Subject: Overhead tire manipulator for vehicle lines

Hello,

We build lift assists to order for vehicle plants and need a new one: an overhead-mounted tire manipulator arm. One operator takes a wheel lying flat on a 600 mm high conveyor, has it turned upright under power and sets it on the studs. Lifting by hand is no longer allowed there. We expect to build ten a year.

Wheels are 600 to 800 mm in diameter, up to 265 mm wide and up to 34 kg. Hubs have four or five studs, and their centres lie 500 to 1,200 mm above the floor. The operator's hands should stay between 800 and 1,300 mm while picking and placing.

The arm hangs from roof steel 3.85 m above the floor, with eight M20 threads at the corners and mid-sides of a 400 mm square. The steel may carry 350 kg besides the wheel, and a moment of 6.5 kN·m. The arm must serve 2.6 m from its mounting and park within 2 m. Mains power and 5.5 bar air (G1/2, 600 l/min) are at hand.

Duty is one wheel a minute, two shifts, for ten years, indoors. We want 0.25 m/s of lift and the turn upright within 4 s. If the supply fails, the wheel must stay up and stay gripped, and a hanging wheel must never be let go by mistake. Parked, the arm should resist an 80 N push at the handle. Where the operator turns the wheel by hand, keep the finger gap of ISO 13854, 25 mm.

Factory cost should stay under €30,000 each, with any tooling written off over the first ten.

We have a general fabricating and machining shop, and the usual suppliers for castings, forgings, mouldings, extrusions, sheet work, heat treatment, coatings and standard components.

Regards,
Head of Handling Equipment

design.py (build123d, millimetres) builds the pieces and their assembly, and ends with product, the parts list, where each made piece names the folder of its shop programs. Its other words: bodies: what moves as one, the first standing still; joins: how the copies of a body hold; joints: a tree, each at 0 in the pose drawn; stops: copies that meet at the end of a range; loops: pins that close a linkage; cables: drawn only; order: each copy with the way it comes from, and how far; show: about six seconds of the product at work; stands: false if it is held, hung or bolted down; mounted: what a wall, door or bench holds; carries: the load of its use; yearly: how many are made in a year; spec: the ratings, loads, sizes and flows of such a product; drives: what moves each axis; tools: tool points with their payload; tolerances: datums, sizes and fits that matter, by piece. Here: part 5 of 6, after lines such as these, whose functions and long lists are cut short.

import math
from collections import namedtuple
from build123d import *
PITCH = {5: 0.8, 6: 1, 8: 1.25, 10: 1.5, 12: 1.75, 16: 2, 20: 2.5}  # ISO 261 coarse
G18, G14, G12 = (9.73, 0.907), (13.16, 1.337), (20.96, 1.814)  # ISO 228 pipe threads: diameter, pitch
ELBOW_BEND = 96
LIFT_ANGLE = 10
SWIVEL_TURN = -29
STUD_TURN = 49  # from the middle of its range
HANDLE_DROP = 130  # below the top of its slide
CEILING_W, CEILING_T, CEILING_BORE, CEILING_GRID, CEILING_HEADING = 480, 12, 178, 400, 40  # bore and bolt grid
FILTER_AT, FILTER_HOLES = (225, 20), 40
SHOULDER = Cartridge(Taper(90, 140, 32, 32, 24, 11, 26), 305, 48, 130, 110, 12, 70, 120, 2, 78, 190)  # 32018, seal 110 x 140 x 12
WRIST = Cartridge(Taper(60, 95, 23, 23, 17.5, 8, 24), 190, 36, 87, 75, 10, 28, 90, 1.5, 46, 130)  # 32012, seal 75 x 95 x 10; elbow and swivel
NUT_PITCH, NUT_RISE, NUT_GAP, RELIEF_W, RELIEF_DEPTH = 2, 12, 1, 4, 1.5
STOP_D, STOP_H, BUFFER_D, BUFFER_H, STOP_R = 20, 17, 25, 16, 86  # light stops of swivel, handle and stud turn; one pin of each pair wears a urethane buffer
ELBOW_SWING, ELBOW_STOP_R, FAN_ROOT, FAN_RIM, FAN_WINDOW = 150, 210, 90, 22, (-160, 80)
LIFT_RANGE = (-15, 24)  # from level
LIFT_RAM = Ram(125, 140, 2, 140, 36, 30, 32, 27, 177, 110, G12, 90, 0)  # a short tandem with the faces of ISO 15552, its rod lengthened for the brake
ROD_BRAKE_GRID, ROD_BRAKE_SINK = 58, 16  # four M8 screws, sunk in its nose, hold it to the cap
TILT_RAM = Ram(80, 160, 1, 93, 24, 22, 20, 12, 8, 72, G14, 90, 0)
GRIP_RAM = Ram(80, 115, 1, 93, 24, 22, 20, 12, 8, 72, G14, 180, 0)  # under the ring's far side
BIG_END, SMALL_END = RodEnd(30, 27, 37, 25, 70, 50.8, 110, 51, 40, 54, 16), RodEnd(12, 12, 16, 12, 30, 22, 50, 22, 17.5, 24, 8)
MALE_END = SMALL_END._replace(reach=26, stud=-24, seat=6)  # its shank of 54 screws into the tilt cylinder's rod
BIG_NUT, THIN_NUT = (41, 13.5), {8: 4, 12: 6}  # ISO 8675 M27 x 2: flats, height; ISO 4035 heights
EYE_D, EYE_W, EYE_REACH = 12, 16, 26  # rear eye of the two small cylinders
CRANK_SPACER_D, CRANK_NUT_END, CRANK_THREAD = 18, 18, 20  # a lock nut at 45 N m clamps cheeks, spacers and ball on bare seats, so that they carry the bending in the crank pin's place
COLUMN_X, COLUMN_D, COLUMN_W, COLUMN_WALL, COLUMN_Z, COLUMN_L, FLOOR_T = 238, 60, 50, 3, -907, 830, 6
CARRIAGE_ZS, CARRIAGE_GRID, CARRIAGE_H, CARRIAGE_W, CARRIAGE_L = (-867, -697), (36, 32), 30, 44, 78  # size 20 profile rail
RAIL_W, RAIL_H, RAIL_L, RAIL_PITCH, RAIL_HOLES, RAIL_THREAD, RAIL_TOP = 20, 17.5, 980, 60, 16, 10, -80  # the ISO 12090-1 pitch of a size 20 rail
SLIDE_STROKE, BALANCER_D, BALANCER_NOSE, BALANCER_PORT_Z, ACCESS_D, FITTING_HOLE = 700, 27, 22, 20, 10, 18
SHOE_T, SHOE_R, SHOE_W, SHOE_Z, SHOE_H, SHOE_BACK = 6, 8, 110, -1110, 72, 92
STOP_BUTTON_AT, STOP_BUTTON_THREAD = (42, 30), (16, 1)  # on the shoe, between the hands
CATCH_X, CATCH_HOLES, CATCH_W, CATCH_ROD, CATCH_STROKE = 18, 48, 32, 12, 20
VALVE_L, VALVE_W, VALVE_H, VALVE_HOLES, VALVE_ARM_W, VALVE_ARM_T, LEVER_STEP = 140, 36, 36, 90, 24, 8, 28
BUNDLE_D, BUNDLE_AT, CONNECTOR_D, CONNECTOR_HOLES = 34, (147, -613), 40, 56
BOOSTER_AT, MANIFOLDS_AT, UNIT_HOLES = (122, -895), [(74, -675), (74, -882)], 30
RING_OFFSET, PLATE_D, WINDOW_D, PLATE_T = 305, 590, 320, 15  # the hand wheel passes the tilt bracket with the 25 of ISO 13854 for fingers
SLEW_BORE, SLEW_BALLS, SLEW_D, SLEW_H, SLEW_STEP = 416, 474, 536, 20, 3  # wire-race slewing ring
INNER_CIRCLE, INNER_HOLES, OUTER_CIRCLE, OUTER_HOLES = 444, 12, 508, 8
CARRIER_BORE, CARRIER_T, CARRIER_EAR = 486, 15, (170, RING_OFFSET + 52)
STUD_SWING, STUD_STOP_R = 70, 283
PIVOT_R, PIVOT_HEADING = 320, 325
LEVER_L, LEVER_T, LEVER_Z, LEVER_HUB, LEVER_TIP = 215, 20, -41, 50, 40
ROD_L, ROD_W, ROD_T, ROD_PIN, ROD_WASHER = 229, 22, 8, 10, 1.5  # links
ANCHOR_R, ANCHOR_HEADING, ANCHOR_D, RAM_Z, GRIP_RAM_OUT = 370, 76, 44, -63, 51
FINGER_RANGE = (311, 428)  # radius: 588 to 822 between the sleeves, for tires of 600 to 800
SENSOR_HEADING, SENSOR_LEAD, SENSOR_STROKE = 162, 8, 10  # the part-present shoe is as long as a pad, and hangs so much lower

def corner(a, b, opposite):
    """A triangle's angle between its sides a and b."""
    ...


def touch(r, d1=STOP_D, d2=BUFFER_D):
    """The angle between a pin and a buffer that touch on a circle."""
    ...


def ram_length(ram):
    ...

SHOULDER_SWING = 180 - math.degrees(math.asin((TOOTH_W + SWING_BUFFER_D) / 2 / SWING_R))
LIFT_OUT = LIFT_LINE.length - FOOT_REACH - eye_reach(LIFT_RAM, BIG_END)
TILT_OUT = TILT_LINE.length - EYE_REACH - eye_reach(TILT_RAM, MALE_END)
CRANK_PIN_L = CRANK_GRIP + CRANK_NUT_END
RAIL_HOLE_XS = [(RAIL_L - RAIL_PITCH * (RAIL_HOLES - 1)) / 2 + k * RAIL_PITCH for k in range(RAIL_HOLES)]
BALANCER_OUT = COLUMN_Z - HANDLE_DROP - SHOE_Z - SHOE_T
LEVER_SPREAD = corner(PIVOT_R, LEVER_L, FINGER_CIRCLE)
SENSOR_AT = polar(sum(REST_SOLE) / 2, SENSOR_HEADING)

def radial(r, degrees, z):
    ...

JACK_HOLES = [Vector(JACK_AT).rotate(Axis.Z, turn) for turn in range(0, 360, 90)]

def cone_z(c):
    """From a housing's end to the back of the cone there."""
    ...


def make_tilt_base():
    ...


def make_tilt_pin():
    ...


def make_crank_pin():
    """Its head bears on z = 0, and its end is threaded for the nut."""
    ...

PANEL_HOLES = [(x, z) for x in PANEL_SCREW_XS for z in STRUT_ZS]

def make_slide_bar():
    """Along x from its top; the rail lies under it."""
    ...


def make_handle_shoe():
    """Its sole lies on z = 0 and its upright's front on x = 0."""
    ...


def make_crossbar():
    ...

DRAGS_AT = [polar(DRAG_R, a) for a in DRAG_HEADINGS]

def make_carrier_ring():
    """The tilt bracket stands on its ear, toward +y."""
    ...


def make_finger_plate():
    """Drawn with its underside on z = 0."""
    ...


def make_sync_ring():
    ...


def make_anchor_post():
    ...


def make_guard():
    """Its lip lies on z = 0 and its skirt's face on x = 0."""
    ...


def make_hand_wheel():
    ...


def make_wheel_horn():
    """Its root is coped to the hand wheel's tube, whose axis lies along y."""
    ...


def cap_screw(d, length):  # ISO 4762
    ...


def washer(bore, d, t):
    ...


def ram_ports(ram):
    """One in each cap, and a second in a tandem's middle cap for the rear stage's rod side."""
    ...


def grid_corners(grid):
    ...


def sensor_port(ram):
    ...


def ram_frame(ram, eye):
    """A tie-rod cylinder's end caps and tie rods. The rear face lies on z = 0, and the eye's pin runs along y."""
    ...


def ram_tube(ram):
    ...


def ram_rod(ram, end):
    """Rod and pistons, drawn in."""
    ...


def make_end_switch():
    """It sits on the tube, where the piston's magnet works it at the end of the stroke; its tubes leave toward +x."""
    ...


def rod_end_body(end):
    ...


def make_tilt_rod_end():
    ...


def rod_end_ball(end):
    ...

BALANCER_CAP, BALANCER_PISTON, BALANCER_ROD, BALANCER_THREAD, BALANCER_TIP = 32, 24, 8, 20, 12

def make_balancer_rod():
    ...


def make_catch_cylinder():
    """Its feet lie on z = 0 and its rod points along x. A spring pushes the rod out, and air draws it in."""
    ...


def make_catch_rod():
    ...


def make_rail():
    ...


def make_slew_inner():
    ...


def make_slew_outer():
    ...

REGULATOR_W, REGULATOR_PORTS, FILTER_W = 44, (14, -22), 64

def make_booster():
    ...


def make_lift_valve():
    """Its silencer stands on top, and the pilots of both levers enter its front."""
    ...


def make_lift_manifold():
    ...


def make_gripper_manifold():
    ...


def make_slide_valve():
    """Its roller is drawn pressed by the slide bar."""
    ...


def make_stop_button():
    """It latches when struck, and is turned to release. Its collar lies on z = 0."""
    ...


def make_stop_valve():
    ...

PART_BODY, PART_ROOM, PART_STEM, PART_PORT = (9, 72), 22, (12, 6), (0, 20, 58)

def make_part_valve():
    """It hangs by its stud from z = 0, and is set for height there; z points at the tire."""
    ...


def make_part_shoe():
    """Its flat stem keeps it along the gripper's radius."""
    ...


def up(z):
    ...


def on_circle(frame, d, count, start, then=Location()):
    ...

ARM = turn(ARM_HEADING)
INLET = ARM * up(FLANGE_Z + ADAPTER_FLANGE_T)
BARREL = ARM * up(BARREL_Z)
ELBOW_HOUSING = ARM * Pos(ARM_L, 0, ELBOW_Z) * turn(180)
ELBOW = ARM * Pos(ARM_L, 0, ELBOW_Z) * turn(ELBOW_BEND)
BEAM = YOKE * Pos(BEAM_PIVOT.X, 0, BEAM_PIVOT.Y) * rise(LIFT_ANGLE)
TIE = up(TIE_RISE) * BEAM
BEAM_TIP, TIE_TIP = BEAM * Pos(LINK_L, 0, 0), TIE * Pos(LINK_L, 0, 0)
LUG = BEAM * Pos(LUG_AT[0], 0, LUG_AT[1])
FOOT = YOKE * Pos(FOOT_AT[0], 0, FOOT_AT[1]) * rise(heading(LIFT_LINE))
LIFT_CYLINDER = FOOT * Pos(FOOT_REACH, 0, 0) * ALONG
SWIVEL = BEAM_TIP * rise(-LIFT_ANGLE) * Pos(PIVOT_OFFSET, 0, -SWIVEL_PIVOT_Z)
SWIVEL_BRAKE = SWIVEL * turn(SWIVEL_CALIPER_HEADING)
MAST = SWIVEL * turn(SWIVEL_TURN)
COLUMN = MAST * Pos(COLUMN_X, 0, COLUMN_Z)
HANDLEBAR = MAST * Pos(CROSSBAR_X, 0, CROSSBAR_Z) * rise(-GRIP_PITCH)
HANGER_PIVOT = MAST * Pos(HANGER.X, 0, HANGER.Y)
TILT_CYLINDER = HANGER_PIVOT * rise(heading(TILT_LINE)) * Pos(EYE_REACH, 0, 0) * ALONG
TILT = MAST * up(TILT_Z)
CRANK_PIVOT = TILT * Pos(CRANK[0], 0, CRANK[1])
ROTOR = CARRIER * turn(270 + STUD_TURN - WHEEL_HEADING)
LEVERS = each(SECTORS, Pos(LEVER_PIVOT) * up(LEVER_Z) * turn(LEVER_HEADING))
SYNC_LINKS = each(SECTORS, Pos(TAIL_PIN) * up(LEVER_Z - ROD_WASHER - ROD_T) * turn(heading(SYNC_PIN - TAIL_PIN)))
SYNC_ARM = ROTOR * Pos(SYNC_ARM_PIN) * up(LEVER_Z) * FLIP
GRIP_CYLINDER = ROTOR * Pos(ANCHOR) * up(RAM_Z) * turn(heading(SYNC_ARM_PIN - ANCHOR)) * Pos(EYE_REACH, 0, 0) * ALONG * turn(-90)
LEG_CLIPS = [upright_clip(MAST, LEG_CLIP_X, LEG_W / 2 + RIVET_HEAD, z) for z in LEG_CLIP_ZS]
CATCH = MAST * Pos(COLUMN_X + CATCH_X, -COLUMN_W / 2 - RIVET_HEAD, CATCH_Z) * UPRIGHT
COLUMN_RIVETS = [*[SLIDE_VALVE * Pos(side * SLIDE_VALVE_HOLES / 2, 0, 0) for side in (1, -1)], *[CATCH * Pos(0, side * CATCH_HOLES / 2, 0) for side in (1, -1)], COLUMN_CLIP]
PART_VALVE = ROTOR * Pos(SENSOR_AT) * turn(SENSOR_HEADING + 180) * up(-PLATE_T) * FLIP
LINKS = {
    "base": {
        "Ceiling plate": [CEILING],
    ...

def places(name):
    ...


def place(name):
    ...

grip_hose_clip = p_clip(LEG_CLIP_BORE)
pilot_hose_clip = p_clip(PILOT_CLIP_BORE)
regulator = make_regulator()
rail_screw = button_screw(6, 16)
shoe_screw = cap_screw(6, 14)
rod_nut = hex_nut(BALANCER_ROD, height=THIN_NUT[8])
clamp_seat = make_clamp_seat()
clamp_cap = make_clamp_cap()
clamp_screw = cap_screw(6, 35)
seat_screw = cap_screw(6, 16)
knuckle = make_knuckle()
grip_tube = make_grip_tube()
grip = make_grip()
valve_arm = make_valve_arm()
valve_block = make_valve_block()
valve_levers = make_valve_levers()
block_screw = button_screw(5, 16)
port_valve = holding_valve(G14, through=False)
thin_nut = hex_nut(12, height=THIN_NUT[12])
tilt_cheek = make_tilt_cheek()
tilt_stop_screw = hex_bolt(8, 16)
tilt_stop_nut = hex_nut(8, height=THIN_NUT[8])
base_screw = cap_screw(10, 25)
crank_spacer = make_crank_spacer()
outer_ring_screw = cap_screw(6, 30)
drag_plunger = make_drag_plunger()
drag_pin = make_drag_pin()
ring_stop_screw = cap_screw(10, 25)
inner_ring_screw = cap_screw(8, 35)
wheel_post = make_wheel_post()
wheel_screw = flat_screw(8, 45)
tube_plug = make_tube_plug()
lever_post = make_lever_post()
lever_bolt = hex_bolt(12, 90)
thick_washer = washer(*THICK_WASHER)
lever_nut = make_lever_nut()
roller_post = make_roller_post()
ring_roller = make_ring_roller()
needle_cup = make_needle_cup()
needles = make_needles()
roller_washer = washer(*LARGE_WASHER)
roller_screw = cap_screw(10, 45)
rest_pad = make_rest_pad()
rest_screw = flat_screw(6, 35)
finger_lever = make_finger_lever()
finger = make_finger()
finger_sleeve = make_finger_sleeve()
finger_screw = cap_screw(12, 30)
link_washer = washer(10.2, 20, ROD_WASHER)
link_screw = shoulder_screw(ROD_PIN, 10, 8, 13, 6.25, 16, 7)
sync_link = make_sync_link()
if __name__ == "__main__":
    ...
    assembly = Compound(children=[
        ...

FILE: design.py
        place("Slide valve") * make_slide_valve(),  # Slide valve-1
        place("Catch cylinder") * make_catch_cylinder(),  # Catch cylinder-1
        *[at * grip_hose_clip for at in places("Grip hose clip")],  # Grip hose clip
        *[at * pilot_hose_clip for at in places("Pilot hose clip")],  # Pilot hose clip
        *[at * regulator for at in places("Regulator")],  # Regulator
        place("Booster") * make_booster(),  # Booster-1
        place("Lift valve") * make_lift_valve(),  # Lift valve-1
        place("Lift manifold") * make_lift_manifold(),  # Lift manifold-1
        place("Gripper manifold") * make_gripper_manifold(),  # Gripper manifold-1
        place("Catch rod") * make_catch_rod(),  # Catch rod-1
        place("Slide bar") * make_slide_bar(),  # Slide bar-1
        place("Rail") * make_rail(),  # Rail-1
        *[at * rail_screw for at in places("Rail screw")],  # Rail screw
        place("Handle shoe") * make_handle_shoe(),  # Handle shoe-1
        *[at * shoe_screw for at in places("Shoe screw")],  # Shoe screw
        place("Balancer rod") * make_balancer_rod(),  # Balancer rod-1
        *[at * rod_nut for at in places("Rod nut")],  # Rod nut
        place("Stop button") * make_stop_button(),  # Stop button-1
        place("Stop valve") * make_stop_valve(),  # Stop valve-1
        *[at * clamp_seat for at in places("Clamp seat")],  # Clamp seat
        *[at * clamp_cap for at in places("Clamp cap")],  # Clamp cap
        *[at * clamp_screw for at in places("Clamp screw")],  # Clamp screw
        *[at * seat_screw for at in places("Seat screw")],  # Seat screw
        place("Crossbar") * make_crossbar(),  # Crossbar-1
        *[at * knuckle for at in places("Knuckle")],  # Knuckle
        *[at * grip_tube for at in places("Grip tube")],  # Grip tube
        *[at * grip for at in places("Grip")],  # Grip
        *[at * valve_arm for at in places("Valve arm")],  # Valve arm
        *[at * valve_block for at in places("Valve block")],  # Valve block
        *[at * valve_levers for at in places("Valve levers")],  # Valve levers
        *[at * block_screw for at in places("Block screw")],  # Block screw
        place("Tilt cylinder") * ram_frame(TILT_RAM, eye=True),  # Tilt cylinder-1
        place("Tilt cylinder tube") * ram_tube(TILT_RAM),  # Tilt cylinder tube-1
        place("Tilt switch") * make_end_switch(),  # Tilt switch-1
        *[at * port_valve for at in places("Port valve")],  # Port valve
        place("Tilt rod") * ram_rod(TILT_RAM, MALE_END),  # Tilt rod-1
        place("Tilt rod end") * make_tilt_rod_end(),  # Tilt rod end-1
        *[at * thin_nut for at in places("Lock nut")],  # Lock nut
        place("Tilt base") * make_tilt_base(),  # Tilt base-1
        *[at * tilt_cheek for at in places("Tilt cheek")],  # Tilt cheek
        *[at * tilt_stop_screw for at in places("Tilt stop screw")],  # Tilt stop screw
        *[at * tilt_stop_nut for at in places("Tilt stop nut")],  # Tilt stop nut
        *[at * base_screw for at in places("Base screw")],  # Base screw
        place("Tilt pin") * make_tilt_pin(),  # Tilt pin-1
        place("Crank pin") * make_crank_pin(),  # Crank pin-1
        place("Crank nut") * lever_nut,  # Crank nut-1
        *[at * crank_spacer for at in places("Crank spacer")],  # Crank spacer
        place("Tilt rod end ball") * rod_end_ball(MALE_END),  # Tilt rod end ball-1
        place("Carrier ring") * make_carrier_ring(),  # Carrier ring-1
        place("Slewing outer ring") * make_slew_outer(),  # Slewing outer ring-1
        *[at * outer_ring_screw for at in places("Outer ring screw")],  # Outer ring screw
        *[at * drag_plunger for at in places("Drag plunger")],  # Drag plunger
        *[at * drag_pin for at in places("Drag pin")],  # Drag pin
        *[at * ring_stop_screw for at in places("Ring stop screw")],  # Ring stop screw
        place("Finger plate") * make_finger_plate(),  # Finger plate-1
        place("Slewing inner ring") * make_slew_inner(),  # Slewing inner ring-1
        *[at * inner_ring_screw for at in places("Inner ring screw")],  # Inner ring screw
        place("Hand wheel") * make_hand_wheel(),  # Hand wheel-1
        *[at * wheel_post for at in places("Wheel post")],  # Wheel post
        *[at * wheel_screw for at in places("Wheel screw")],  # Wheel screw
        place("Wheel horn") * make_wheel_horn(),  # Wheel horn-1
        *[at * tube_plug for at in places("Tube plug")],  # Tube plug
        *[at * lever_post for at in places("Lever post")],  # Lever post
        *[at * lever_bolt for at in places("Lever bolt")],  # Lever bolt
        *[at * thick_washer for at in places("Thick washer")],  # Thick washer
        *[at * lever_nut for at in places("Lever nut")],  # Lever nut
        *[at * roller_post for at in places("Roller post")],  # Roller post
        *[at * ring_roller for at in places("Ring roller")],  # Ring roller
        *[at * needle_cup for at in places("Needle cup")],  # Needle cup
        *[at * needles for at in places("Needles")],  # Needles
        *[at * roller_washer for at in places("Roller washer")],  # Roller washer
        *[at * roller_screw for at in places("Roller screw")],  # Roller screw
        place("Anchor post") * make_anchor_post(),  # Anchor post-1
        place("Anchor screw") * cap_screw(12, 30),  # Anchor screw-1
        place("Guard") * make_guard(),  # Guard-1
        *[at * rest_pad for at in places("Rest pad")],  # Rest pad
        *[at * rest_screw for at in places("Rest screw")],  # Rest screw
        place("Part-present valve") * make_part_valve(),  # Part-present valve-1
        place("Part-present shoe") * make_part_shoe(),  # Part-present shoe-1
        *[at * finger_lever for at in places("Finger lever")],  # Finger lever
        *[at * finger for at in places("Finger")],  # Finger
        *[at * finger_sleeve for at in places("Finger sleeve")],  # Finger sleeve
        *[at * finger_screw for at in places("Finger screw")],  # Finger screw
        *[at * link_washer for at in places("Link washer")],  # Link washer
        *[at * link_screw for at in places("Link screw")],  # Link screw
        *[at * sync_link for at in places("Sync link")],  # Sync link
        place("Sync ring") * make_sync_ring(),  # Sync ring-1
        place("Rod end spacer") * washer(12.2, 18, LEVER_Z - RAM_Z - SMALL_END.wide / 2),  # Rod end spacer-1
        place("Rod end screw") * cap_screw(12, 45),  # Rod end screw-1
        place("Grip cylinder") * ram_frame(GRIP_RAM, eye=True),  # Grip cylinder-1
        place("Grip cylinder tube") * ram_tube(GRIP_RAM),  # Grip cylinder tube-1
        place("Grip rod") * ram_rod(GRIP_RAM, SMALL_END),  # Grip rod-1
        place("Rod end") * rod_end_body(SMALL_END),  # Rod end-1
        place("Rod end ball") * rod_end_ball(SMALL_END),  # Rod end ball-1
    ])


# ---------------------------------------------------------------- the product
def copies(name, link=None):
    owners = [owner for owner, table in LINKS.items() for _ in table.get(name, [])]
    return [f"{name}-{n}" for n, owner in enumerate(owners, 1) if link in (None, owner)]


def point(frame, x=0, y=0, z=0):
    return [round(c, 4) for c in (frame * Pos(x, y, z)).position]


def way(frame, x=0, y=0, z=0):
    return [round(c, 7) for c in ((frame * Pos(x, y, z)).position - frame.position).normalized()]


def made(material, finish, *names):
    return {name: {"folder": name.lower().replace(" ", "_"), "material": material, "finish": finish} for name in names}


def bought(what, material, finish, grams, *threads, **more):
    return {"bought": what, "material": material, "finish": finish, "grams": grams, **({"threads": list(threads)} if threads else {}), **more}


def thread(male, size, start, length, frame=Location()):
    d, pitch = size if isinstance(size, tuple) else (size, PITCH[size])
    return {"male": male, "d": d, "pitch": pitch, "from": point(frame, *start), "to": point(frame * Pos(*start), z=length)}


def stub(size, length, start=0):
    return thread(True, size, (0, 0, -start), start - length)


def back_threads(d, places, depth=10):
    return [thread(False, d, (x, y, 0), depth) for x, y in places]


def cylinder_unit(name, what, ram, end, grams, *threads):
    ports = [thread(False, ram.port, (0, 0, 0), -10, at) for at in ram_ports(ram)]
    tip = thread(end.stud > 0, (end.thread, PITCH.get(end.thread, 2)), (0, 0, ram_length(ram) + ram.out), end.stud)
    return {f"{name} cylinder": bought(what, ALUMINIUM, "black paint", grams[0], *ports, *threads),
            f"{name} cylinder tube": bought(what, ALUMINIUM, "aluminium", grams[1]),
            f"{name} rod": bought(what, "steel C45", "chrome", grams[2], tip)}


def rod_end_unit(name, what, end, grams):
    return {name: bought(what, "steel C45", ZINC, grams[0], thread(False, (end.thread, PITCH.get(end.thread, 2)), (0, 0, -end.reach), end.deep)),
            f"{name} ball": bought(what, BEARING_STEEL, GROUND, grams[1])}


def caliper_unit(name, what, grams):
    return {name: bought(what, ALUMINIUM, BLACK, grams[0]), f"{name} pad": bought(what, "bakelite", "dark grey plastic", grams[1]), f"{name} guide": bought(what, "steel C45", ZINC, 21)}


def nut_threads(c):
    size, top = (c.bearing.bore, NUT_PITCH), cone_z(c) + NUT_RISE
    return [thread(True, size, (0, 0, c.length - cone_z(c)), top)], [thread(False, size, (0, 0, 0), top)]


STEEL, STRUCTURAL, ALUMINIUM, ALUMINIUM_SHEET, BEARING_STEEL = "mild steel S235", "structural steel S355", "aluminium 6061-T6", "aluminium 5052-H32", "bearing steel 100Cr6"
YELLOW, GREY, BLACK, ZINC, GROUND = "#f2cb1d paint", "#45454b paint", "#232326 paint", "zinc steel", "ground steel"
UNIT_BACK = [(0, side * UNIT_HOLES / 2) for side in (1, -1)]
BIG_BEARING, BEARING = "taper roller bearing 32018, 90 x 140 x 32", "taper roller bearing 32012, 60 x 95 x 23"
BALANCER = "low-friction air cylinder ISO 6432, bore 20, stroke 700, cushioned"
LIFT_UNIT = "short tie-rod tandem air cylinder, bore 125, stroke 140, with its nose tapped for a rod brake, a gauge port and a magnet-worked 3/2 end switch, 10 bar"
TILT_UNIT = "tie-rod air cylinder with rear eye, M12 tapped rod and a magnet-worked 3/2 end switch, bore 80, stroke 160, 10 bar"
CATCH_UNIT, PART_UNIT = "single-acting stopper cylinder with feet, spring extended, bore 20, stroke 20, 10 bar", "3/2 plunger air valve with bar shoe, stroke 10, M12 stud, 10 bar"
MALE_END_UNIT = "ISO 12240-4 K male rod eye, M12, bore 12"
NEEDLE_BEARING = "drawn cup needle roller bearing HK2020, 20 x 26 x 20"
PLUNGER = "spring plunger M16 x 32, plastic pin, socket, steel, 45 to 98 N"
GUIDE, SLEWING_RING, LEVER_VALVES = "profile rail guide size 20, 980 long, tapped from below, two carriages", "wire-race slewing ring 416 x 536 x 23", "block of three feathering lever air valves and one latching button, 10 bar"

PIECES = {
    **made(STEEL, GREY, "Gusset"),
    **made(STRUCTURAL, GREY, "Ceiling plate", "Spacer flange", "Adapter flange", "Spacer tube", "Adapter tube"),
    **made(ALUMINIUM_SHEET, "#9a9da0 paint", "Inlet bracket"),
    **made(STEEL, YELLOW, "Tail plate", "Nose plate", "Swivel cheek", "Hose arm", "Lift lug", "Foot plate", "Mast plate", "Mast boss", "Mast flange", "Leg flange", "Hanger lug",
           "Tilt anvil", "Strut foot", "Column floor", "Handle shoe", "Tilt base", "Tilt cheek", "Hand wheel", "Wheel post", "Wheel horn"),
    **made(STRUCTURAL, YELLOW, "Shoulder barrel", "Barrel flange", "Stop tooth", "Hub plate", "Stop post", "Caliper post", "Arm flange", "First arm", "Elbow pad", "Elbow housing",
           "Elbow bracket", "Stop peg", "Brake bracket", "Yoke plate", "Yoke tail", "Tail post", "Yoke cheek", "Swivel housing", "Lift arm", "Tie bar", "Cylinder foot", "Pivot hub",
           "Mast", "Leg", "Tilt hub", "Strut", "Column", "Slide bar"),
    **made(ALUMINIUM, YELLOW, "Swivel cap"),
    **made(ALUMINIUM_SHEET, BLACK, "Guard"),
    **made(STRUCTURAL, BLACK, "Crossbar", "Knuckle", "Grip tube", "Valve arm"),
    **made("alloy steel 42CrMo4", "steel", "Shoulder spindle", "Spindle"),  # all 42CrMo4 is bought quenched and tempered
    **made("steel C45", "blackened steel", "Shoulder nut", "Spindle nut", "Finger", "Stop pin"),
    **made("alloy steel 42CrMo4", ZINC, "Pivot pin", "Lug pin", "Tilt pin", "Hanger pin", "Crank pin", "Lever post", "Anchor post"),
    **made(BEARING_STEEL, GROUND, "Roller post"),
    **made(STEEL, ZINC, "Lug spacer", "Sync link"),
    **made("steel C45", ZINC, "Crank spacer"),
    **made("stainless steel 304", "stainless steel", "Shoulder disc", "Brake disc"),
    **made(ALUMINIUM, BLACK, "Carrier ring", "Valve panel", "Clamp seat", "Clamp cap"),
    **made(ALUMINIUM, "black anodised", "Finger plate"),
    **made("aluminium 7075-T6", "black anodised", "Sync ring"),
    **made("acetal (POM)", "black plastic", "Rest pad"),
    **made(ALUMINIUM, "aluminium", "Finger lever"),
    **made("phosphor bronze", "bronze", "Ring roller"),
    **made("TPU", "#6e6c68 plastic", "Finger sleeve"),
    **made("TPU", "black plastic", "Stop buffer", "Swing buffer"),
    **{name: {"bought": size} for name, size in {  # grade 10.9; all screws, rod ends and plungers go in with medium threadlocker
        "Ceiling washer": "ISO7089 M20", "Ceiling bolt": "ISO4017 M20x60", "Jack screw": "ISO4017 M12x30", "Jack nut": "ISO4035 M12",
        "Spacer bolt": "ISO4017 M12x40", "Spacer nut": "ISO4032 M12", "Flange bolt": "ISO4017 M16x45", "Arm bolt": "ISO4017 M16x55", "Flange nut": "ISO4032 M16",
        "Inlet screw": "ISO4762 M8x14", "Filter screw": "ISO4762 M6x12", "Disc screw": "ISO4762 M6x16", "Stop screw": "ISO4762 M10x20", "Ring stop screw": "ISO4762 M10x25",
        "Nut set screw": "ISO4026 M6x16", "Hub screw": "ISO4017 M16x40", "Dowel": "ISO2338 8x20", "Rivet nut screw": "ISO7380 M5x20", "Clip screw": "ISO7380 M5x8",
        "Housing screw": "ISO4762 M10x30", "Bracket screw": "ISO10642 M6x16", "Caliper screw": "ISO4762 M8x40", "Block screw": "ISO7380 M5x16",
        "Spindle screw": "ISO4762 M12x35", "Foot screw": "ISO4762 M12x25", "Rod brake screw": "ISO4762 M8x100", "Cap screw": "ISO4762 M5x40", "Mast screw": "ISO4762 M10x25", "Mast washer": "ISO7089 M10",
        "Strut screw": "ISO4762 M8x25", "Carriage screw": "ISO4762 M5x8", "Panel screw": "ISO7380 M5x12", "Rail screw": "ISO7380 M6x16",
        "Shoe screw": "ISO4762 M6x14", "Rod nut": "ISO4035 M8", "Clamp screw": "ISO4762 M6x35", "Seat screw": "ISO4762 M6x16", "Keeper screw": "ISO4762 M6x12",
        "Base screw": "ISO4762 M10x25", "Outer ring screw": "ISO4762 M6x30", "Inner ring screw": "ISO4762 M8x35", "Wheel screw": "ISO10642 M8x45", "Roller screw": "ISO4762 M10x45",
        "Lever bolt": "ISO4017 M12x90", "Lever nut": "ISO7040 M12", "Anchor screw": "ISO4762 M12x30", "Rod end screw": "ISO4762 M12x45", "Finger screw": "ISO4762 M12x30",
        "Lock nut": "ISO4035 M12", "Crank nut": "ISO7040 M12", "Tilt stop screw": "ISO4017 M8x16", "Tilt stop nut": "ISO4035 M8", "Rest screw": "ISO10642 M6x35"}.items()},
    "Shoulder bearing cup": bought(BIG_BEARING, BEARING_STEEL, GROUND, 560),
    "Shoulder bearing cone": bought(BIG_BEARING, BEARING_STEEL, GROUND, 1140),
    "Bearing cup": bought(BEARING, BEARING_STEEL, GROUND, 200),
    "Bearing cone": bought(BEARING, BEARING_STEEL, GROUND, 400),
    "Shoulder lip seal": bought("shaft seal DIN 3760 A 110 x 140 x 12, NBR", "rubber NBR", "black rubber", 95),
    "Lip seal": bought("shaft seal DIN 3760 A 75 x 95 x 10, NBR", "rubber NBR", "black rubber", 38),
    "Grease nipple": bought("zinc-plated cone-type lubricating nipple M6x1", "steel C45", ZINC, 3.1, stub(6, 5.5)),
    "Rivet nut": bought("blind rivet nut M5, flat head, sheet 3-5.5, steel", STEEL, ZINC, 2.3, thread(False, 5, (0, 0, -9), -5.5)),
    "Drag plunger": bought(PLUNGER, STEEL, "blackened steel", 32, thread(True, 16, (0, 0, 0), 32)),
    "Drag pin": bought(PLUNGER, "acetal (POM)", "white plastic", 1),
    **caliper_unit("Arm caliper", "floating spring-applied air-released disc brake caliper with tandem piston, 6 mm disc, 3000 N", (1600, 60)),
    **caliper_unit("Caliper", "floating spring-applied air-released disc brake caliper, 6 mm disc, 900 N", (680, 35)),
    "Needle cup": bought(NEEDLE_BEARING, BEARING_STEEL, GROUND, 13.2),
    "Needles": bought(NEEDLE_BEARING, BEARING_STEEL, GROUND, 10.8),
    "Pivot bush": bought("flanged composite bush 25 x 28 x 21.5, flange 35", "phosphor bronze", "bronze", 24),  # steel, bronze and PTFE in layers
    "Circlip 30": bought("shaft circlip DIN 471 30 x 1.5, groove 28.6 x 1.6", "spring steel", "blackened steel", 3.3, flexible=True),
    "Circlip 25": bought("shaft circlip DIN 471 25 x 1.2, groove 23.9 x 1.3", "spring steel", "blackened steel", 1.8, flexible=True),
    "Circlip 12": bought("shaft circlip DIN 471 12 x 1, groove 11.5 x 1.1", "spring steel", "blackened steel", 0.5, flexible=True),
    "Roller washer": bought("large washer ISO7093 M10, 30 x 2.5", STEEL, ZINC, 12),
    "Link screw": bought("shoulder screw 10 x 10, M8, ISO 7379, 12.9", "alloy steel 42CrMo4", "blackened steel", 20, stub(8, 13, 3)),
    "Thick washer": bought("hardened washer DIN 6340 M12, 13 x 35 x 5", "steel C45", "blackened steel", 32),
    "Link washer": bought("PTFE thrust washer 10 x 20 x 1.5", "PTFE", "white plastic", 0.8),
    "Rod end spacer": bought("rod end spacer 12 x 18 x 14", STEEL, ZINC, 15),
    **cylinder_unit("Lift", LIFT_UNIT, LIFT_RAM, BIG_END, (5800, 575, 4500),
                    thread(False, G18, (0, 0, 0), -8, sensor_port(LIFT_RAM)), *back_threads(12, grid_corners(LIFT_RAM.grid), 24),
                    *[thread(False, 8, (x, y, ram_length(LIFT_RAM)), -ROD_BRAKE_SINK - 4) for x, y in grid_corners(ROD_BRAKE_GRID)]),
    "Rod brake": bought("spring-applied rod brake for a 32 mm rod, 6000 N both ways, freed by 3 bar, with a quick exhaust valve", ALUMINIUM, BLACK, 2800),
    "Lift switch": bought(LIFT_UNIT, "PBT-GF30", "black plastic", 14),
    **cylinder_unit("Tilt", TILT_UNIT, TILT_RAM, MALE_END, (1420, 380, 810)),
    "Tilt switch": bought(TILT_UNIT, "PBT-GF30", "black plastic", 14),
    **cylinder_unit("Grip", "tie-rod air cylinder with rear eye, bore 80, stroke 115, 10 bar", GRIP_RAM, SMALL_END, (1370, 290, 750)),
    "Catch cylinder": bought(CATCH_UNIT, ALUMINIUM, "aluminium", 140),
    "Catch rod": bought(CATCH_UNIT, "steel C45", "chrome", 50),
    **rod_end_unit("Lift rod end", "ISO 12240-4 K cylinder rod eye, M27x2, bore 30", BIG_END, (852, 278)),
    "Lift rod nut": bought("piston rod nut M27x2, 41 across flats", STEEL, ZINC, 90, thread(False, (BIG_END.thread, 2), (0, 0, 0), BIG_NUT[1])),
    **rod_end_unit("Rod end", "ISO 12240-4 K cylinder rod eye, M12, bore 12", SMALL_END, (81, 26)),
    "Tilt rod end": bought(MALE_END_UNIT, "steel C45", ZINC, 60, stub(MALE_END.thread, MALE_END.reach + MALE_END.seat + MALE_END.deep, MALE_END.reach - 4)),
    "Tilt rod end ball": bought(MALE_END_UNIT, BEARING_STEEL, GROUND, 26),
    "Balancer": bought(BALANCER, "stainless steel 304", "stainless steel", 420, stub((BALANCER_NOSE, 1.5), BALANCER_THREAD),
                       thread(False, G18, (0, 0, 0), -7, radial(BALANCER_D / 2, 90, BALANCER_PORT_Z))),
    "Balancer rod": bought(BALANCER, "stainless steel 304", "chrome", 335, stub(BALANCER_ROD, BALANCER_OUT + BALANCER_TIP, BALANCER_OUT + BALANCER_TIP - BALANCER_THREAD)),
    "Rod lock": bought("spring-applied air-released rod lock for an ISO 6432 cylinder of bore 20, 350 N, push-in ports", ALUMINIUM, "aluminium", 130,
                       thread(False, (BALANCER_NOSE, 1.5), (0, 0, 0), FLOOR_T - BALANCER_THREAD - 2)),
    "Rail": bought(GUIDE, BEARING_STEEL, GROUND, 2160, *back_threads(6, [(x, 0) for x in RAIL_HOLE_XS], RAIL_THREAD)),
    "Carriage": bought(GUIDE, BEARING_STEEL, GROUND, 300, *[thread(False, 5, (x * CARRIAGE_GRID[0] / 2, y * CARRIAGE_GRID[1] / 2, CARRIAGE_H), -6) for x in (1, -1) for y in (1, -1)]),
    "Slewing inner ring": bought(SLEWING_RING, ALUMINIUM, BLACK, 2600),
    "Slewing outer ring": bought(SLEWING_RING, ALUMINIUM, BLACK, 2700,
                                 *[thread(False, 6, (0, 0, SLEW_STEP), SLEW_H, at) for at in on_circle(Location(), OUTER_CIRCLE, OUTER_HOLES, 22.5)]),
    "Grip": bought("rubber hand grip for a 25 mm bar, 190 long", "rubber", "black rubber", 70),
    "Tube plug": bought("ribbed plug for 22 x 2 tube", "TPE", "#f2cb1d plastic", 3),
    "Grommet": bought("open snap grommet for a 40 mm hole in 3 to 4 mm plate", "rubber", "black rubber", 6),
    "Spacer grommet": bought("open snap grommet for a 40 mm hole in 9 to 10 mm plate", "rubber", "black rubber", 8),
    "Column plug": bought("ribbed plug for 60 x 50 x 3 tube", "TPE", "#f2cb1d plastic", 18),
    "Brake hose clip": bought("P-clip 16 mm, band 12 wide, M5", STEEL, "blackened steel", 11),
    "Pilot hose clip": bought("P-clip 8 mm, band 12 wide, M5", STEEL, "blackened steel", 7),
    "Grip hose clip": bought("P-clip 16 mm, band 12 wide, M5", STEEL, "blackened steel", 11),
    "Lift hose clip": bought("P-clip 20 mm, band 12 wide, M5", STEEL, "blackened steel", 14),
    "Bundle clip": bought("P-clip 34 mm, band 12 wide, M5", STEEL, "blackened steel", 22),
    "Tube connector": bought("bulkhead multi-tube connector for twelve 4 mm tubes", ALUMINIUM, BLACK, 160, *back_threads(5, [(side * CONNECTOR_HOLES / 2, 0) for side in (1, -1)])),
    "Slide valve": bought("3/2 roller air valve, 10 bar", ALUMINIUM, BLACK, 30),
    "Shut-off valve": bought("lockable venting ball valve G1/2, 16 bar", "brass CW617N", "chrome", 420, stub(G12, 10), thread(False, G12, (0, 0, 130), -16)),
    "Filter regulator": bought("filter regulator G1/2, 0.5 to 8 bar", ALUMINIUM, BLACK, 620, *back_threads(6, [(side * FILTER_HOLES / 2, 0) for side in (1, -1)], 12),
                               thread(False, G18, (0, 0, FILTER_W), -10), *[thread(False, G12, (0, 0, 0), -12, radial(FILTER_W / 2, side, FILTER_W / 2)) for side in (0, 180)]),
    "Regulator": bought("precision relieving air regulator with push-in ports, 0.1 to 8 bar", ALUMINIUM, BLACK, 300, *back_threads(5, UNIT_BACK), thread(False, G18, (0, 0, REGULATOR_W), -10)),
    "Booster": bought("air-piloted volume booster with push-in ports, 10 bar", ALUMINIUM, "aluminium", 450, *back_threads(5, UNIT_BACK)),
    "Lift valve": bought("air-piloted proportional 3/3 valve, closed centre, with inlet non-return valve and adjustable minimum-pressure exhaust, push-in ports, 10 bar",
                         ALUMINIUM, "aluminium", 300, *back_threads(5, UNIT_BACK)),
    "Lift manifold": bought("air logic manifold: dump, holding pilot, load latch, load select and brake valves, push-in ports, 10 bar", ALUMINIUM, "aluminium", 540, *back_threads(5, UNIT_BACK)),
    "Gripper manifold": bought("air logic manifold: tilt, grip, two-hand, timer and interlock valves, push-in ports, 10 bar", ALUMINIUM, "aluminium", 520, *back_threads(5, UNIT_BACK)),
    "Gauge": bought("pressure gauge 40 mm, 0 to 10 bar, back entry G1/8", "brass CW617N", "chrome", 55, stub(G18, 8)),
    "Supply elbow": bought("push-in elbow G1/2 for 12 mm tube", "PBT-GF30", "black plastic", 45, stub(G12, 7)),
    "Port valve": bought("pilot-operated check valve G1/4 with exhaust throttle and bleed button, push-in ports, 10 bar", ALUMINIUM, BLACK, 55, stub(G14, 9)),
    "Balancer fitting": bought("push-in fitting G1/8 for 6 mm tube", "brass CW617N", "chrome", 12, stub(G18, 6)),
    "Check valve": bought("air-piloted blocking valve G1/2 with throttle and bleed button, 12 mm and 4 mm push-in tees, 10 bar", ALUMINIUM, BLACK, 140, stub(G12, 9)),
    "Load sensor": bought("adjustable pressure-worked 3/2 air valve G1/8, 1 to 8 bar, push-in ports", ALUMINIUM, BLACK, 45, stub(G18, 7)),
    "Silencer": bought("exhaust throttle with sintered silencer G1/2", "sintered bronze", "bronze", 40, stub(G12, 9)),
    "Valve block": bought(LEVER_VALVES, ALUMINIUM, BLACK, 430, *back_threads(5, [(side * VALVE_HOLES / 2, 0) for side in (1, -1)], -10)),
    "Valve levers": bought(LEVER_VALVES, "stainless steel 304", "stainless steel", 80),
    "Stop button": bought("latching mushroom stop button, 30 mm head, M16x1 barrel", "PA6", "#c0281e plastic", 18, stub(STOP_BUTTON_THREAD, SHOE_T + 10)),
    "Stop valve": bought("3/2 panel air valve for an M16x1 button, normally open, push-in ports, 10 bar", "PBT-GF30", "black plastic", 28, thread(False, STOP_BUTTON_THREAD, (0, 0, 0), -12)),
    "Part-present valve": bought(PART_UNIT, ALUMINIUM, BLACK, 110, thread(True, 12, (0, 0, PART_BODY[0]), 1 - PLATE_T - PART_BODY[0])),
    "Part-present shoe": bought(PART_UNIT, "acetal (POM)", "black plastic", 22),
}
PIECES["Ceiling plate"]["threads"] = [thread(False, 12, tuple(at), CEILING_T) for at in JACK_HOLES]
PIECES["Finger plate"]["threads"] = [thread(False, 12, tuple(SENSOR_AT), PLATE_T)]
PIECES["Crank pin"]["threads"] = [thread(True, SMALL_END.bore, (0, 0, -CRANK_PIN_L), CRANK_THREAD)]
PIECES["Carrier ring"]["threads"] = [thread(False, 16, tuple(at), CARRIER_T) for at in DRAGS_AT]
for spindle_name, nut_name, cartridge in (("Shoulder spindle", "Shoulder nut", SHOULDER), ("Spindle", "Spindle nut", WRIST)):
    PIECES[spindle_name]["threads"], PIECES[nut_name]["threads"] = nut_threads(cartridge)


def join(how, link, first, second):
    """Each copy of the first with its share of the copies of the second."""
    a, b = copies(first, link), copies(second, link)
    count = max(len(a), len(b))
    return [[a[k * len(a) // count], b[k * len(b) // count], how] for k in range(count)]


def joins(how, table):
    return [entry for link, pairs in table.items() for pair in pairs for entry in join(how, link, *pair)]


LEVER_LINKS = [f"lever {k}" for k in (1, 2, 3)]
JOINS = [
    # MIG in the bevels, with full penetration, a sealing run inside and ground toes
    ["Ceiling plate-1", "Spacer tube-1", "weld"], ["Spacer tube-1", "Spacer flange-1", "weld"], ["Adapter tube-1", "Spacer flange-2", "weld"], ["Adapter tube-1", "Adapter flange-1", "weld"],
    ["Shoulder barrel-1", "Barrel flange-1", "weld"],
    ["Swivel cheek-2", "Hose arm-1", "weld"],
    *joins("weld", {  # MIG fillets; TIG on handlebar and hand wheel
        "base": [("Ceiling plate", "Gusset"), ("Spacer tube", "Gusset"), ("Shoulder barrel", "Stop tooth")],
        "first arm": [("First arm", plate) for plate in ("Arm flange", "Tail plate", "Nose plate", "Elbow pad")] + [("Hub plate", "Stop post"), ("Hub plate", "Caliper post"), ("Elbow bracket", "Stop peg")],
        "yoke": [("Yoke plate", "Yoke cheek"), ("Yoke tail", "Yoke cheek"), ("Yoke tail", "Tail post")],
        "lift arm": [("Lift arm", "Pivot hub"), ("Lift arm", "Lift lug")],
        "tie bar": [("Tie bar", "Pivot hub")],
        "lift cylinder": [("Cylinder foot", "Pivot hub"), ("Cylinder foot", "Foot plate")],
        "swivel housing": [("Swivel housing", "Swivel cheek")],
        "mast": [("Mast", "Mast plate"), ("Mast", "Mast flange"), ("Mast", "Mast boss"), ("Leg", "Leg flange"), ("Leg", "Tilt hub"), ("Leg", "Tilt anvil"), ("Leg flange", "Hanger lug"), ("Leg", "Hanger lug"),
                 ("Strut", "Strut foot"), ("Column", "Strut"), ("Column", "Column floor")],
        "handle": [("Crossbar", "Knuckle"), ("Knuckle", "Grip tube"), ("Knuckle", "Valve arm")],
        "tilt frame": [("Tilt base", "Tilt cheek")],
        "finger plate": [("Hand wheel", "Wheel post"), ("Hand wheel", "Wheel horn")]}),
    *joins("press", {
        "base": [("Shoulder barrel", "Shoulder bearing cup"), ("Shoulder barrel", "Shoulder lip seal")],
        "first arm": [("Elbow housing", "Bearing cup"), ("Elbow housing", "Lip seal"), ("Elbow housing", "Dowel")],
        "swivel housing": [("Swivel housing", "Bearing cup"), ("Swivel housing", "Lip seal")],
        "mast": [("Tilt hub", "Pivot bush"), ("Column", "Column plug")],
        "handle": [("Grip tube", "Grip")],
        "finger plate": [("Ring roller", "Needle cup")],
        **{link: [("Pivot hub", "Pivot bush")] for link in ("lift arm", "tie bar", "lift cylinder")},
        **{link: [("Finger lever", "Pivot bush")] for link in LEVER_LINKS}}),
    *joins("glue", {link: [("Finger", "Finger sleeve")] for link in LEVER_LINKS}),
    *joins("glue", {link: [("Stop pin", "Stop buffer")] for link in ("mast", "handle", "finger plate")}),
    *joins("glue", {"first arm": [("Stop post", "Swing buffer")], "yoke": [("Tail post", "Swing buffer")]}),
    *joins("crimp", {"first arm": [("First arm", "Rivet nut")], "lift arm": [("Lift arm", "Rivet nut")]}),  # a rivet nut is upset behind the wall

    *[[tube, nut, "crimp"] for tube, nut in zip(["Mast-1", *["Leg-1"] * len(LEG_CLIPS), *["Column-1"] * len(COLUMN_RIVETS), *2 * copies("Strut")], copies("Rivet nut", "mast"))],
    ["Hand wheel-1", "Tube plug-1", "press"], ["Hand wheel-1", "Tube plug-2", "press"], ["Wheel horn-1", "Tube plug-3", "press"],
    *joins("clamp", {"handle": [("Clamp seat", "Crossbar"), ("Clamp cap", "Crossbar")]}),
    *joins("snap", {
        "base": [("Spacer grommet", "Spacer tube")], "yoke": [("Circlip 25", "Pivot pin")], "first arm": [("Grommet", "First arm")], "lift arm": [("Circlip 30", "Lug pin"), ("Grommet", "Lift arm")], "swivel housing": [("Circlip 25", "Pivot pin")],
        "mast": [("Circlip 12", "Hanger pin")], "tilt frame": [("Circlip 25", "Tilt pin")], "finger plate": [("Circlip 12", "Anchor post")]}),
]


def joint(name, kind, on, moves, frame, axis, span=None, **more):
    return {"name": name, "type": kind, "on": on, "moves": moves, "at": point(frame), "axis": way(frame, *axis), **({"range": [round(end, 2) for end in span]} if span else {}), **more}


Y, MINUS_Y, Z = (0, 1, 0), (0, -1, 0), (0, 0, 1)
SHOULDER_RANGE = [side * SHOULDER_SWING for side in (-1, 1)]
ELBOW_RANGE = [side * ELBOW_SWING - ELBOW_BEND for side in (-1, 1)]
SWIVEL_RANGE = [side * (180 - touch(STOP_R)) - SWIVEL_TURN for side in (-1, 1)]
STUD_RANGE = [side * STUD_SWING - STUD_TURN for side in (-1, 1)]
GRIP_RANGE = [LEVER_SPREAD - corner(PIVOT_R, LEVER_L, r) for r in reversed(FINGER_RANGE)]
SLIDE_RANGE = [HANDLE_DROP - SLIDE_STROKE, HANDLE_DROP]
TILT_RANGE, CATCH_RANGE, SENSOR_RANGE = (0, 90), (-CATCH_STROKE, 0), (-SENSOR_STROKE, 0)
JOINTS = [
    joint("shoulder", "hinge", "base", "first arm", BARREL, Z, SHOULDER_RANGE, holds_by=["Arm caliper pad-1", "Shoulder disc-1"]),
    joint("elbow", "hinge", "first arm", "yoke", ELBOW, Z, ELBOW_RANGE, holds_by=["Arm caliper pad-2", "Brake disc-1"]),
    joint("lift", "hinge", "yoke", "lift arm", BEAM, MINUS_Y, [end - LIFT_ANGLE for end in LIFT_RANGE]),
    joint("tie bar pivot", "hinge", "yoke", "tie bar", TIE, MINUS_Y),
    joint("levelling", "hinge", "lift arm", "swivel housing", BEAM_TIP, Y),
    joint("lift cylinder pivot", "hinge", "yoke", "lift cylinder", FOOT, MINUS_Y),
    joint("lift stroke", "slide", "lift cylinder", "lift rod", LIFT_CYLINDER, Z, (-LIFT_OUT, LIFT_RAM.stroke - LIFT_OUT)),
    joint("swivel", "hinge", "swivel housing", "mast", MAST, Z, SWIVEL_RANGE, holds_by=["Caliper pad-1", "Brake disc-2"]),
    joint("catch", "slide", "mast", "catch", CATCH, (1, 0, 0), CATCH_RANGE),
    # The balancer floats the handle, and the rod lock holds it without air. The catch lets it all the way down only beside an upright tire
    joint("handle", "slide", "mast", "handle", COLUMN, Z, SLIDE_RANGE, after={"tilt": TILT_RANGE[1], "catch": CATCH_RANGE[0]}, holds_by=["Rod lock-1", "Balancer rod-1"]),
    joint("tilt", "hinge", "mast", "tilt frame", TILT, Y, TILT_RANGE),
    joint("tilt cylinder pivot", "hinge", "mast", "tilt cylinder", HANGER_PIVOT, Y),
    joint("tilt stroke", "slide", "tilt cylinder", "tilt rod", TILT_CYLINDER, Z, (-TILT_OUT, TILT_RAM.stroke - TILT_OUT)),
    joint("stud turn", "hinge", "tilt frame", "finger plate", ROTOR, Z, STUD_RANGE, holds_by=["Drag pin-1", "Finger plate-1"]),
    joint("sensing", "slide", "finger plate", "sensing shoe", PART_VALVE, Z, SENSOR_RANGE, holds_by="load"),
    joint("grip", "hinge", "finger plate", "lever 1", LEVERS[0], Z, GRIP_RANGE),
    *[joint(f"lever {k + 1} pivot", "hinge", "finger plate", f"lever {k + 1}", LEVERS[k], Z) for k in (1, 2)],
    *[joint(f"link {k + 1} pin", "hinge", f"lever {k + 1}", f"link {k + 1}", SYNC_LINKS[k], Z) for k in range(3)],
    joint("sync ring turn", "hinge", "finger plate", "sync ring", ROTOR * up(LEVER_Z), Z),
    joint("grip cylinder pivot", "hinge", "finger plate", "grip cylinder", GRIP_CYLINDER * up(-EYE_REACH), MINUS_Y),
    joint("grip stroke", "slide", "grip cylinder", "grip rod", GRIP_CYLINDER, Z, (-GRIP_RAM_OUT, GRIP_RAM.stroke - GRIP_RAM_OUT)),
]
LOOPS = [
    {"between": ["tie bar", "swivel housing"], "at": point(TIE_TIP), "axis": way(TIE_TIP, y=1)},
    {"between": ["lift rod", "lift arm"], "at": point(LUG), "axis": way(LUG, y=1)},
    {"between": ["tilt rod", "tilt frame"], "at": point(CRANK_PIVOT), "axis": way(CRANK_PIVOT, y=1)},
    *[{"between": [f"link {k + 1}", "sync ring"], "at": point(SYNC_LINKS[k], ROD_L), "axis": [0, 0, 1]} for k in range(3)],
    {"between": ["grip rod", "sync ring"], "at": point(SYNC_ARM, z=LEVER_Z - RAM_Z), "axis": [0, 0, 1]},
]
STOPS = [{"joint": name, "at": round(at, 2), "between": pair} for name, ends, pairs in (
    ("shoulder", SHOULDER_RANGE, [["Swing buffer-1", "Stop tooth-1"]] * 2),
    ("elbow", ELBOW_RANGE, [["Swing buffer-2", peg] for peg in copies("Stop peg", "first arm")]),
    ("swivel", SWIVEL_RANGE, [copies("Stop buffer", "mast") + copies("Stop pin", "swivel housing")] * 2),
    ("tilt", TILT_RANGE, [["Tilt stop screw-1", "Tilt anvil-1"], ["Tilt stop screw-2", "Leg-1"]]),
    ("stud turn", STUD_RANGE, [[*copies("Stop buffer", "finger plate"), pin] for pin in reversed(copies("Stop pin", "tilt frame"))]),
    ("catch", CATCH_RANGE, [["Catch rod-1", "Catch cylinder-1"]] * 2),
    ("sensing", SENSOR_RANGE, [["Part-present shoe-1", "Part-present valve-1"]] * 2),
    ("handle", SLIDE_RANGE, [["Balancer rod-1", "Balancer-1"]] * 2)) for at, pair in zip(ends, pairs)]


# ---------------------------------------------------------------- order of assembly
def put(names, frame, direction, travel):
    return [{"put": [names] if isinstance(names, str) else names, "from": way(frame, *direction), "travel": travel}]


def fit(name, link, travel, only=slice(None), side=1):
    """Each copy comes in along its own axis; those that come the same way share a step."""
    steps = {}
    for copy, at in list(zip(copies(name, link), LINKS[link][name]))[only]:
        steps.setdefault(tuple(way(at, z=side)), []).append(copy)
    return [{"put": names, "from": list(direction), "travel": travel} for direction, names in steps.items()]


def slip_in(name, link, travel, centre):
    """Each copy is brought in from the side, toward that centre, and then along its own axis."""
    steps = []
    for copy, at in zip(copies(name, link), LINKS[link][name]):
        out = at.position - centre.position
        steps.append({"put": [copy], "path": [[round(travel * c, 3) for c in way(at, z=1)], [round(c, 1) for c in Vector(out.X, out.Y).normalized() * 400]]})
    return steps


def group(name, first, *steps):
    return [{"group": name, "steps": [{"put": [first] if isinstance(first, str) else first}, *[step for more in steps for step in more]]}]


def above(names, travel):
    return put(names, Location(), Z, travel)


def below(names, travel):
    return put(names, Location(), (0, 0, -1), travel)


def stop_steps(link):
    return [step for name in ("Stop pin", "Stop buffer", "Stop screw", "Ring stop screw") if name in LINKS[link] for step in fit(name, link, 30)]


def riveted_steps(link, *names, only=slice(None)):
    return fit("Rivet nut", link, 20, only) + [step for name in names for step in fit(name, link, 20)] + fit("Rivet nut screw", link, 25, only)


def clip_steps(link, *names):
    return [step for name in (*names, "Clip screw") for step in fit(name, link, 20)]


def bearing_steps(prefix, outer, inner):
    """The cups are pressed in and the cones laid in them; the spindle then slides through by hand."""
    cup, cone, seal = (copies(f"{prefix}{name}".capitalize(), link) for name, link in (("bearing cup", outer), ("bearing cone", inner), ("lip seal", outer)))
    return below(cup[0], 60) + above(cup[1], 60) + below(cone[0], 60) + below(seal[0], 30) + above(cone[1], 60) + above(seal[1], 30) + fit("Grease nipple", outer, 20)


def wrist_steps(outer, inner, bracket):
    return (bearing_steps("", outer, inner) + below(bracket, 30) + fit("Bracket screw", outer, 30) + stop_steps(outer)
            + fit("Spindle", inner, 260, side=-1) + fit("Spindle nut", inner, 40) + fit("Nut set screw", inner, 30))


def caliper_steps(name, n, frame):
    return put([f"{name}-{n}", f"{name} pad-{n}", f"{name} guide-{2 * n - 1}", f"{name} guide-{2 * n}"], frame, (1, 0, 0), 110)


def hub_steps(link, hub="Pivot hub"):
    return fit(hub, link, 120) + fit("Pivot bush", link, 30)


def pin_steps(pin, clip, link, keepers=slice(None)):
    return fit(pin, link, 140) + fit(clip, link, 12, side=-1) + fit("Keeper screw", link, 20, keepers)


def cylinder_parts(name):
    return [f"{name} cylinder-1", *copies(f"{name} cylinder tube"), f"{name} rod-1"]


def lever_steps(k):
    link = LEVER_LINKS[k]
    return (group(link, copies("Finger lever", link), fit("Pivot bush", link, 30), fit("Finger", link, 30, side=-1), fit("Finger sleeve", link, 190, side=-1),
                  fit("Thick washer", link, 10), fit("Finger screw", link, 40)) + below(f"@{link}", 90))


ORDER = [
    {"put": ["Ceiling plate-1"]}, *below("Spacer tube-1", 30), *below(copies("Gusset"), 400), *below("Spacer flange-1", 30), *fit("Spacer grommet", "base", 20),
    *fit("Jack nut", "base", 20), *fit("Jack screw", "base", 50), *fit("Ceiling washer", "base", 20), *fit("Ceiling bolt", "base", 80),
    *group("adapter", "Adapter flange-1", above("Adapter tube-1", 30), above("Spacer flange-2", 30)), *below("@adapter", 30),
    *slip_in("Spacer bolt", "base", 60, ARM), *slip_in("Spacer nut", "base", 30, ARM),
    *group("hub", "Hub plate-1", above("Stop post-1", 30), fit("Caliper post", "first arm", 30), above("Swing buffer-1", 60)),
    *group("shoulder", "Shoulder barrel-1", above("Barrel flange-1", 50), put("Stop tooth-1", place("Stop tooth"), (1, 0, 0), 30), bearing_steps("shoulder ", "base", "first arm"),
           below("Shoulder disc-1", 30),
           fit("Disc screw", "base", 30), below("Shoulder spindle-1", 380), above("Shoulder nut-1", 50), fit("Nut set screw", "first arm", 30),
           below("@hub", 120), fit("Hub screw", "first arm", 60), caliper_steps("Arm caliper", 1, ARM), fit("Caliper screw", "first arm", 50, slice(2))),
    *below("@shoulder", 60), *slip_in("Flange bolt", "base", 70, ARM), *slip_in("Flange nut", "base", 30, ARM),
    *group("inlet", "Inlet bracket-1", fit("Filter regulator", "base", 30), fit("Filter screw", "base", 20), fit("Gauge", "base", 20), fit("Shut-off valve", "base", 30), fit("Supply elbow", "base", 20)),
    *put("@inlet", ARM, (1, 0, 0.3), 120), *slip_in("Inlet screw", "base", 30, INLET * Pos(0, 100, 0)),
    *group("first arm", "First arm-1", above("Arm flange-1", 30), below("Elbow pad-1", 30), fit("Tail plate", "first arm", 20), fit("Nose plate", "first arm", 20),
           fit("Grommet", "first arm", 40), riveted_steps("first arm", "Brake hose clip")),
    *below("@first arm", 40), *fit("Arm bolt", "first arm", 80), *slip_in("Flange nut", "first arm", 25, ARM),
    *group("elbow bracket", "Elbow bracket-1", fit("Stop peg", "first arm", 40)),
    *group("elbow", "Elbow housing-1", fit("Dowel", "first arm", 30), wrist_steps("first arm", "yoke", "@elbow bracket")), *below("@elbow", 40), *slip_in("Housing screw", "first arm", 45, ELBOW),
    *group("yoke", "Yoke plate-1", below(copies("Yoke cheek"), 30), above("Yoke tail-1", 40), above("Tail post-1", 30), above("Swing buffer-2", 60), clip_steps("yoke", "Lift hose clip")),
    *below("Brake disc-1", 30), *below("@yoke", 60), *fit("Spindle screw", "yoke", 400),
    *caliper_steps("Arm caliper", 2, ELBOW_HOUSING), *fit("Caliper screw", "first arm", 50, slice(2, None)),
    *group("lift arm", "Lift arm-1", hub_steps("lift arm"), put(copies("Lift lug"), BEAM, (0, 0, -1), 40), fit("Grommet", "lift arm", 20), riveted_steps("lift arm", "Lift hose clip", "Bundle clip")),
    *group("tie bar", "Tie bar-1", hub_steps("tie bar")),
    *put("@tie bar", BEAM, (1, 0, 0), 100), *put("@lift arm", BEAM, (1, 0, 0), 100),
    *group("lift cylinder", "Cylinder foot-1", hub_steps("lift cylinder"), fit("Foot plate", "lift cylinder", 20), put([*cylinder_parts("Lift"), "Lift switch-1"], LIFT_CYLINDER, Z, 30),
           fit("Foot screw", "lift cylinder", 40), fit("Rod brake", "lift cylinder", 320), fit("Rod brake screw", "lift cylinder", 120), put("Lift rod nut-1", LIFT_CYLINDER, Z, 70), put(["Lift rod end-1", "Lift rod end ball-1"], LIFT_CYLINDER, Z, 60),
           fit("Check valve", "lift cylinder", 20), fit("Load sensor", "lift cylinder", 20), fit("Silencer", "lift cylinder", 20)),
    *below("@lift cylinder", 150), *pin_steps("Pivot pin", "Circlip 25", "yoke"), *below(copies("Lug spacer"), 80), *pin_steps("Lug pin", "Circlip 30", "lift arm"),
    *group("swivel", "Swivel housing-1", put(copies("Swivel cheek"), SWIVEL, (-1, 0, 0), 80), put("Hose arm-1", SWIVEL, Y, 30), wrist_steps("swivel housing", "mast", "Brake bracket-1"),
           above("Swivel cap-1", 40), fit("Cap screw", "swivel housing", 50), clip_steps("swivel housing", "Bundle clip")),
    *put("@swivel", SWIVEL, (1, 0, 0), 120), *pin_steps("Pivot pin", "Circlip 25", "swivel housing"),
    *group("swivel disc", "Brake disc-2", stop_steps("mast")), *below("@swivel disc", 30),
    *group("mast", "Mast-1", above("Mast plate-1", 30), below("Mast flange-1", 30), fit("Mast boss", "mast", 80), riveted_steps("mast", "Bundle clip", only=slice(1))),
    *below("@mast", 30), *slip_in("Spindle screw", "mast", 50, MAST),
    *caliper_steps("Caliper", 1, SWIVEL_BRAKE), *fit("Caliper screw", "swivel housing", 50),
    *group("leg", "Leg-1", above("Leg flange-1", 30), below(copies("Hanger lug"), 30), put("Tilt anvil-1", MAST, (1, 0, 0), 30), hub_steps("mast", "Tilt hub"),
           riveted_steps("mast", "Grip hose clip", only=slice(1, 3))),
    *below("@leg", 30), *slip_in("Mast washer", "mast", 20, MAST), *slip_in("Mast screw", "mast", 40, MAST),
    *group("valve panel", "Valve panel-1", fit("Regulator", "mast", 30), fit("Gauge", "mast", 20), fit("Booster", "mast", 30), fit("Lift manifold", "mast", 30), fit("Gripper manifold", "mast", 30),
           fit("Lift valve", "mast", 30), fit("Tube connector", "mast", 40), fit("Panel screw", "mast", 20)),
    *group("handlebar", "Crossbar-1", put("Knuckle-1", MAST, MINUS_Y, 30), put("Knuckle-2", MAST, Y, 30), fit("Grip tube", "handle", 30), put(copies("Valve arm"), HANDLEBAR, (0, 0, -1), 20),
           fit("Grip", "handle", 200), *[put([f"Valve block-{k + 1}", f"Valve levers-{k + 1}"], HANDLEBAR, (0, 0, -1), 60) for k in (0, 1)], fit("Block screw", "handle", 25)),
    *group("shoe", "Handle shoe-1", below(copies("Clamp seat"), 30), fit("Seat screw", "handle", 80), clip_steps("handle", "Bundle clip"), fit("Stop button", "handle", 30),
           fit("Stop valve", "handle", 20, side=-1)),
    *group("slide", ["Rail-1", *copies("Carriage")], fit("Slide bar", "handle", 30), fit("Rail screw", "handle", 30), stop_steps("handle")),
    *group("column", "Column-1", put(copies("Strut"), MAST, (-1, 0, 0), 30), fit("Strut foot", "mast", 30, side=-1), below("Column floor-1", 30),
           fit("Rivet nut", "mast", 20, slice(3, None)), fit("Slide valve", "mast", 20), put(["Catch cylinder-1", "Catch rod-1"], CATCH, Z, 20), fit("Pilot hose clip", "mast", 20),
           fit("Rivet nut screw", "mast", 25, slice(3, -len(PANEL_HOLES))), put("@slide", MAST, (1, 0, 0), 30), fit("Carriage screw", "mast", 90),
           above(["Balancer-1", "Balancer rod-1"], 1060), below("Rod lock-1", 230),
           fit("Balancer fitting", "mast", 30), fit("Column plug", "mast", 30), below("Rod nut-1", 40), below("@shoe", 100), fit("Shoe screw", "handle", 30), below("Rod nut-2", 30)),
    *put("@column", MAST, (1, 0, 0), 30),
    *[{"put": [screw], "path": [[round(40 * c, 3) for c in way(MAST, x=1)], [round(400 * c, 1) for c in way(MAST, y=1 if k % 4 < 2 else -1)]]} for k, screw in enumerate(copies("Strut screw"))],
    *put("@valve panel", MAST, MINUS_Y, 100), *fit("Rivet nut screw", "mast", 25, slice(-len(PANEL_HOLES), None)),
    *below("@handlebar", 40), *below(copies("Clamp cap"), 40), *fit("Clamp screw", "handle", 50),
    *group("carrier", "Carrier ring-1", stop_steps("tilt frame")),
    *group("tilt bracket", "Tilt base-1", above(copies("Tilt cheek"), 30), fit("Tilt stop nut", "tilt frame", 20), fit("Tilt stop screw", "tilt frame", 30)),
    *group("hand wheel", "Hand wheel-1", below(copies("Wheel post"), 30), fit("Wheel horn", "finger plate", 30), fit("Tube plug", "finger plate", 20)),
    *group("grip cylinder", cylinder_parts("Grip"), put(copies("Lock nut", "grip rod"), GRIP_CYLINDER, Z, 40), put(["Rod end-1", "Rod end ball-1"], GRIP_CYLINDER, Z, 40), fit("Port valve", "grip cylinder", 20)),
    *[step for k in (1, 2, 3) for step in group(f"roller {k}", f"Ring roller-{k}", below([f"Needle cup-{k}", f"Needles-{k}"], 40))],
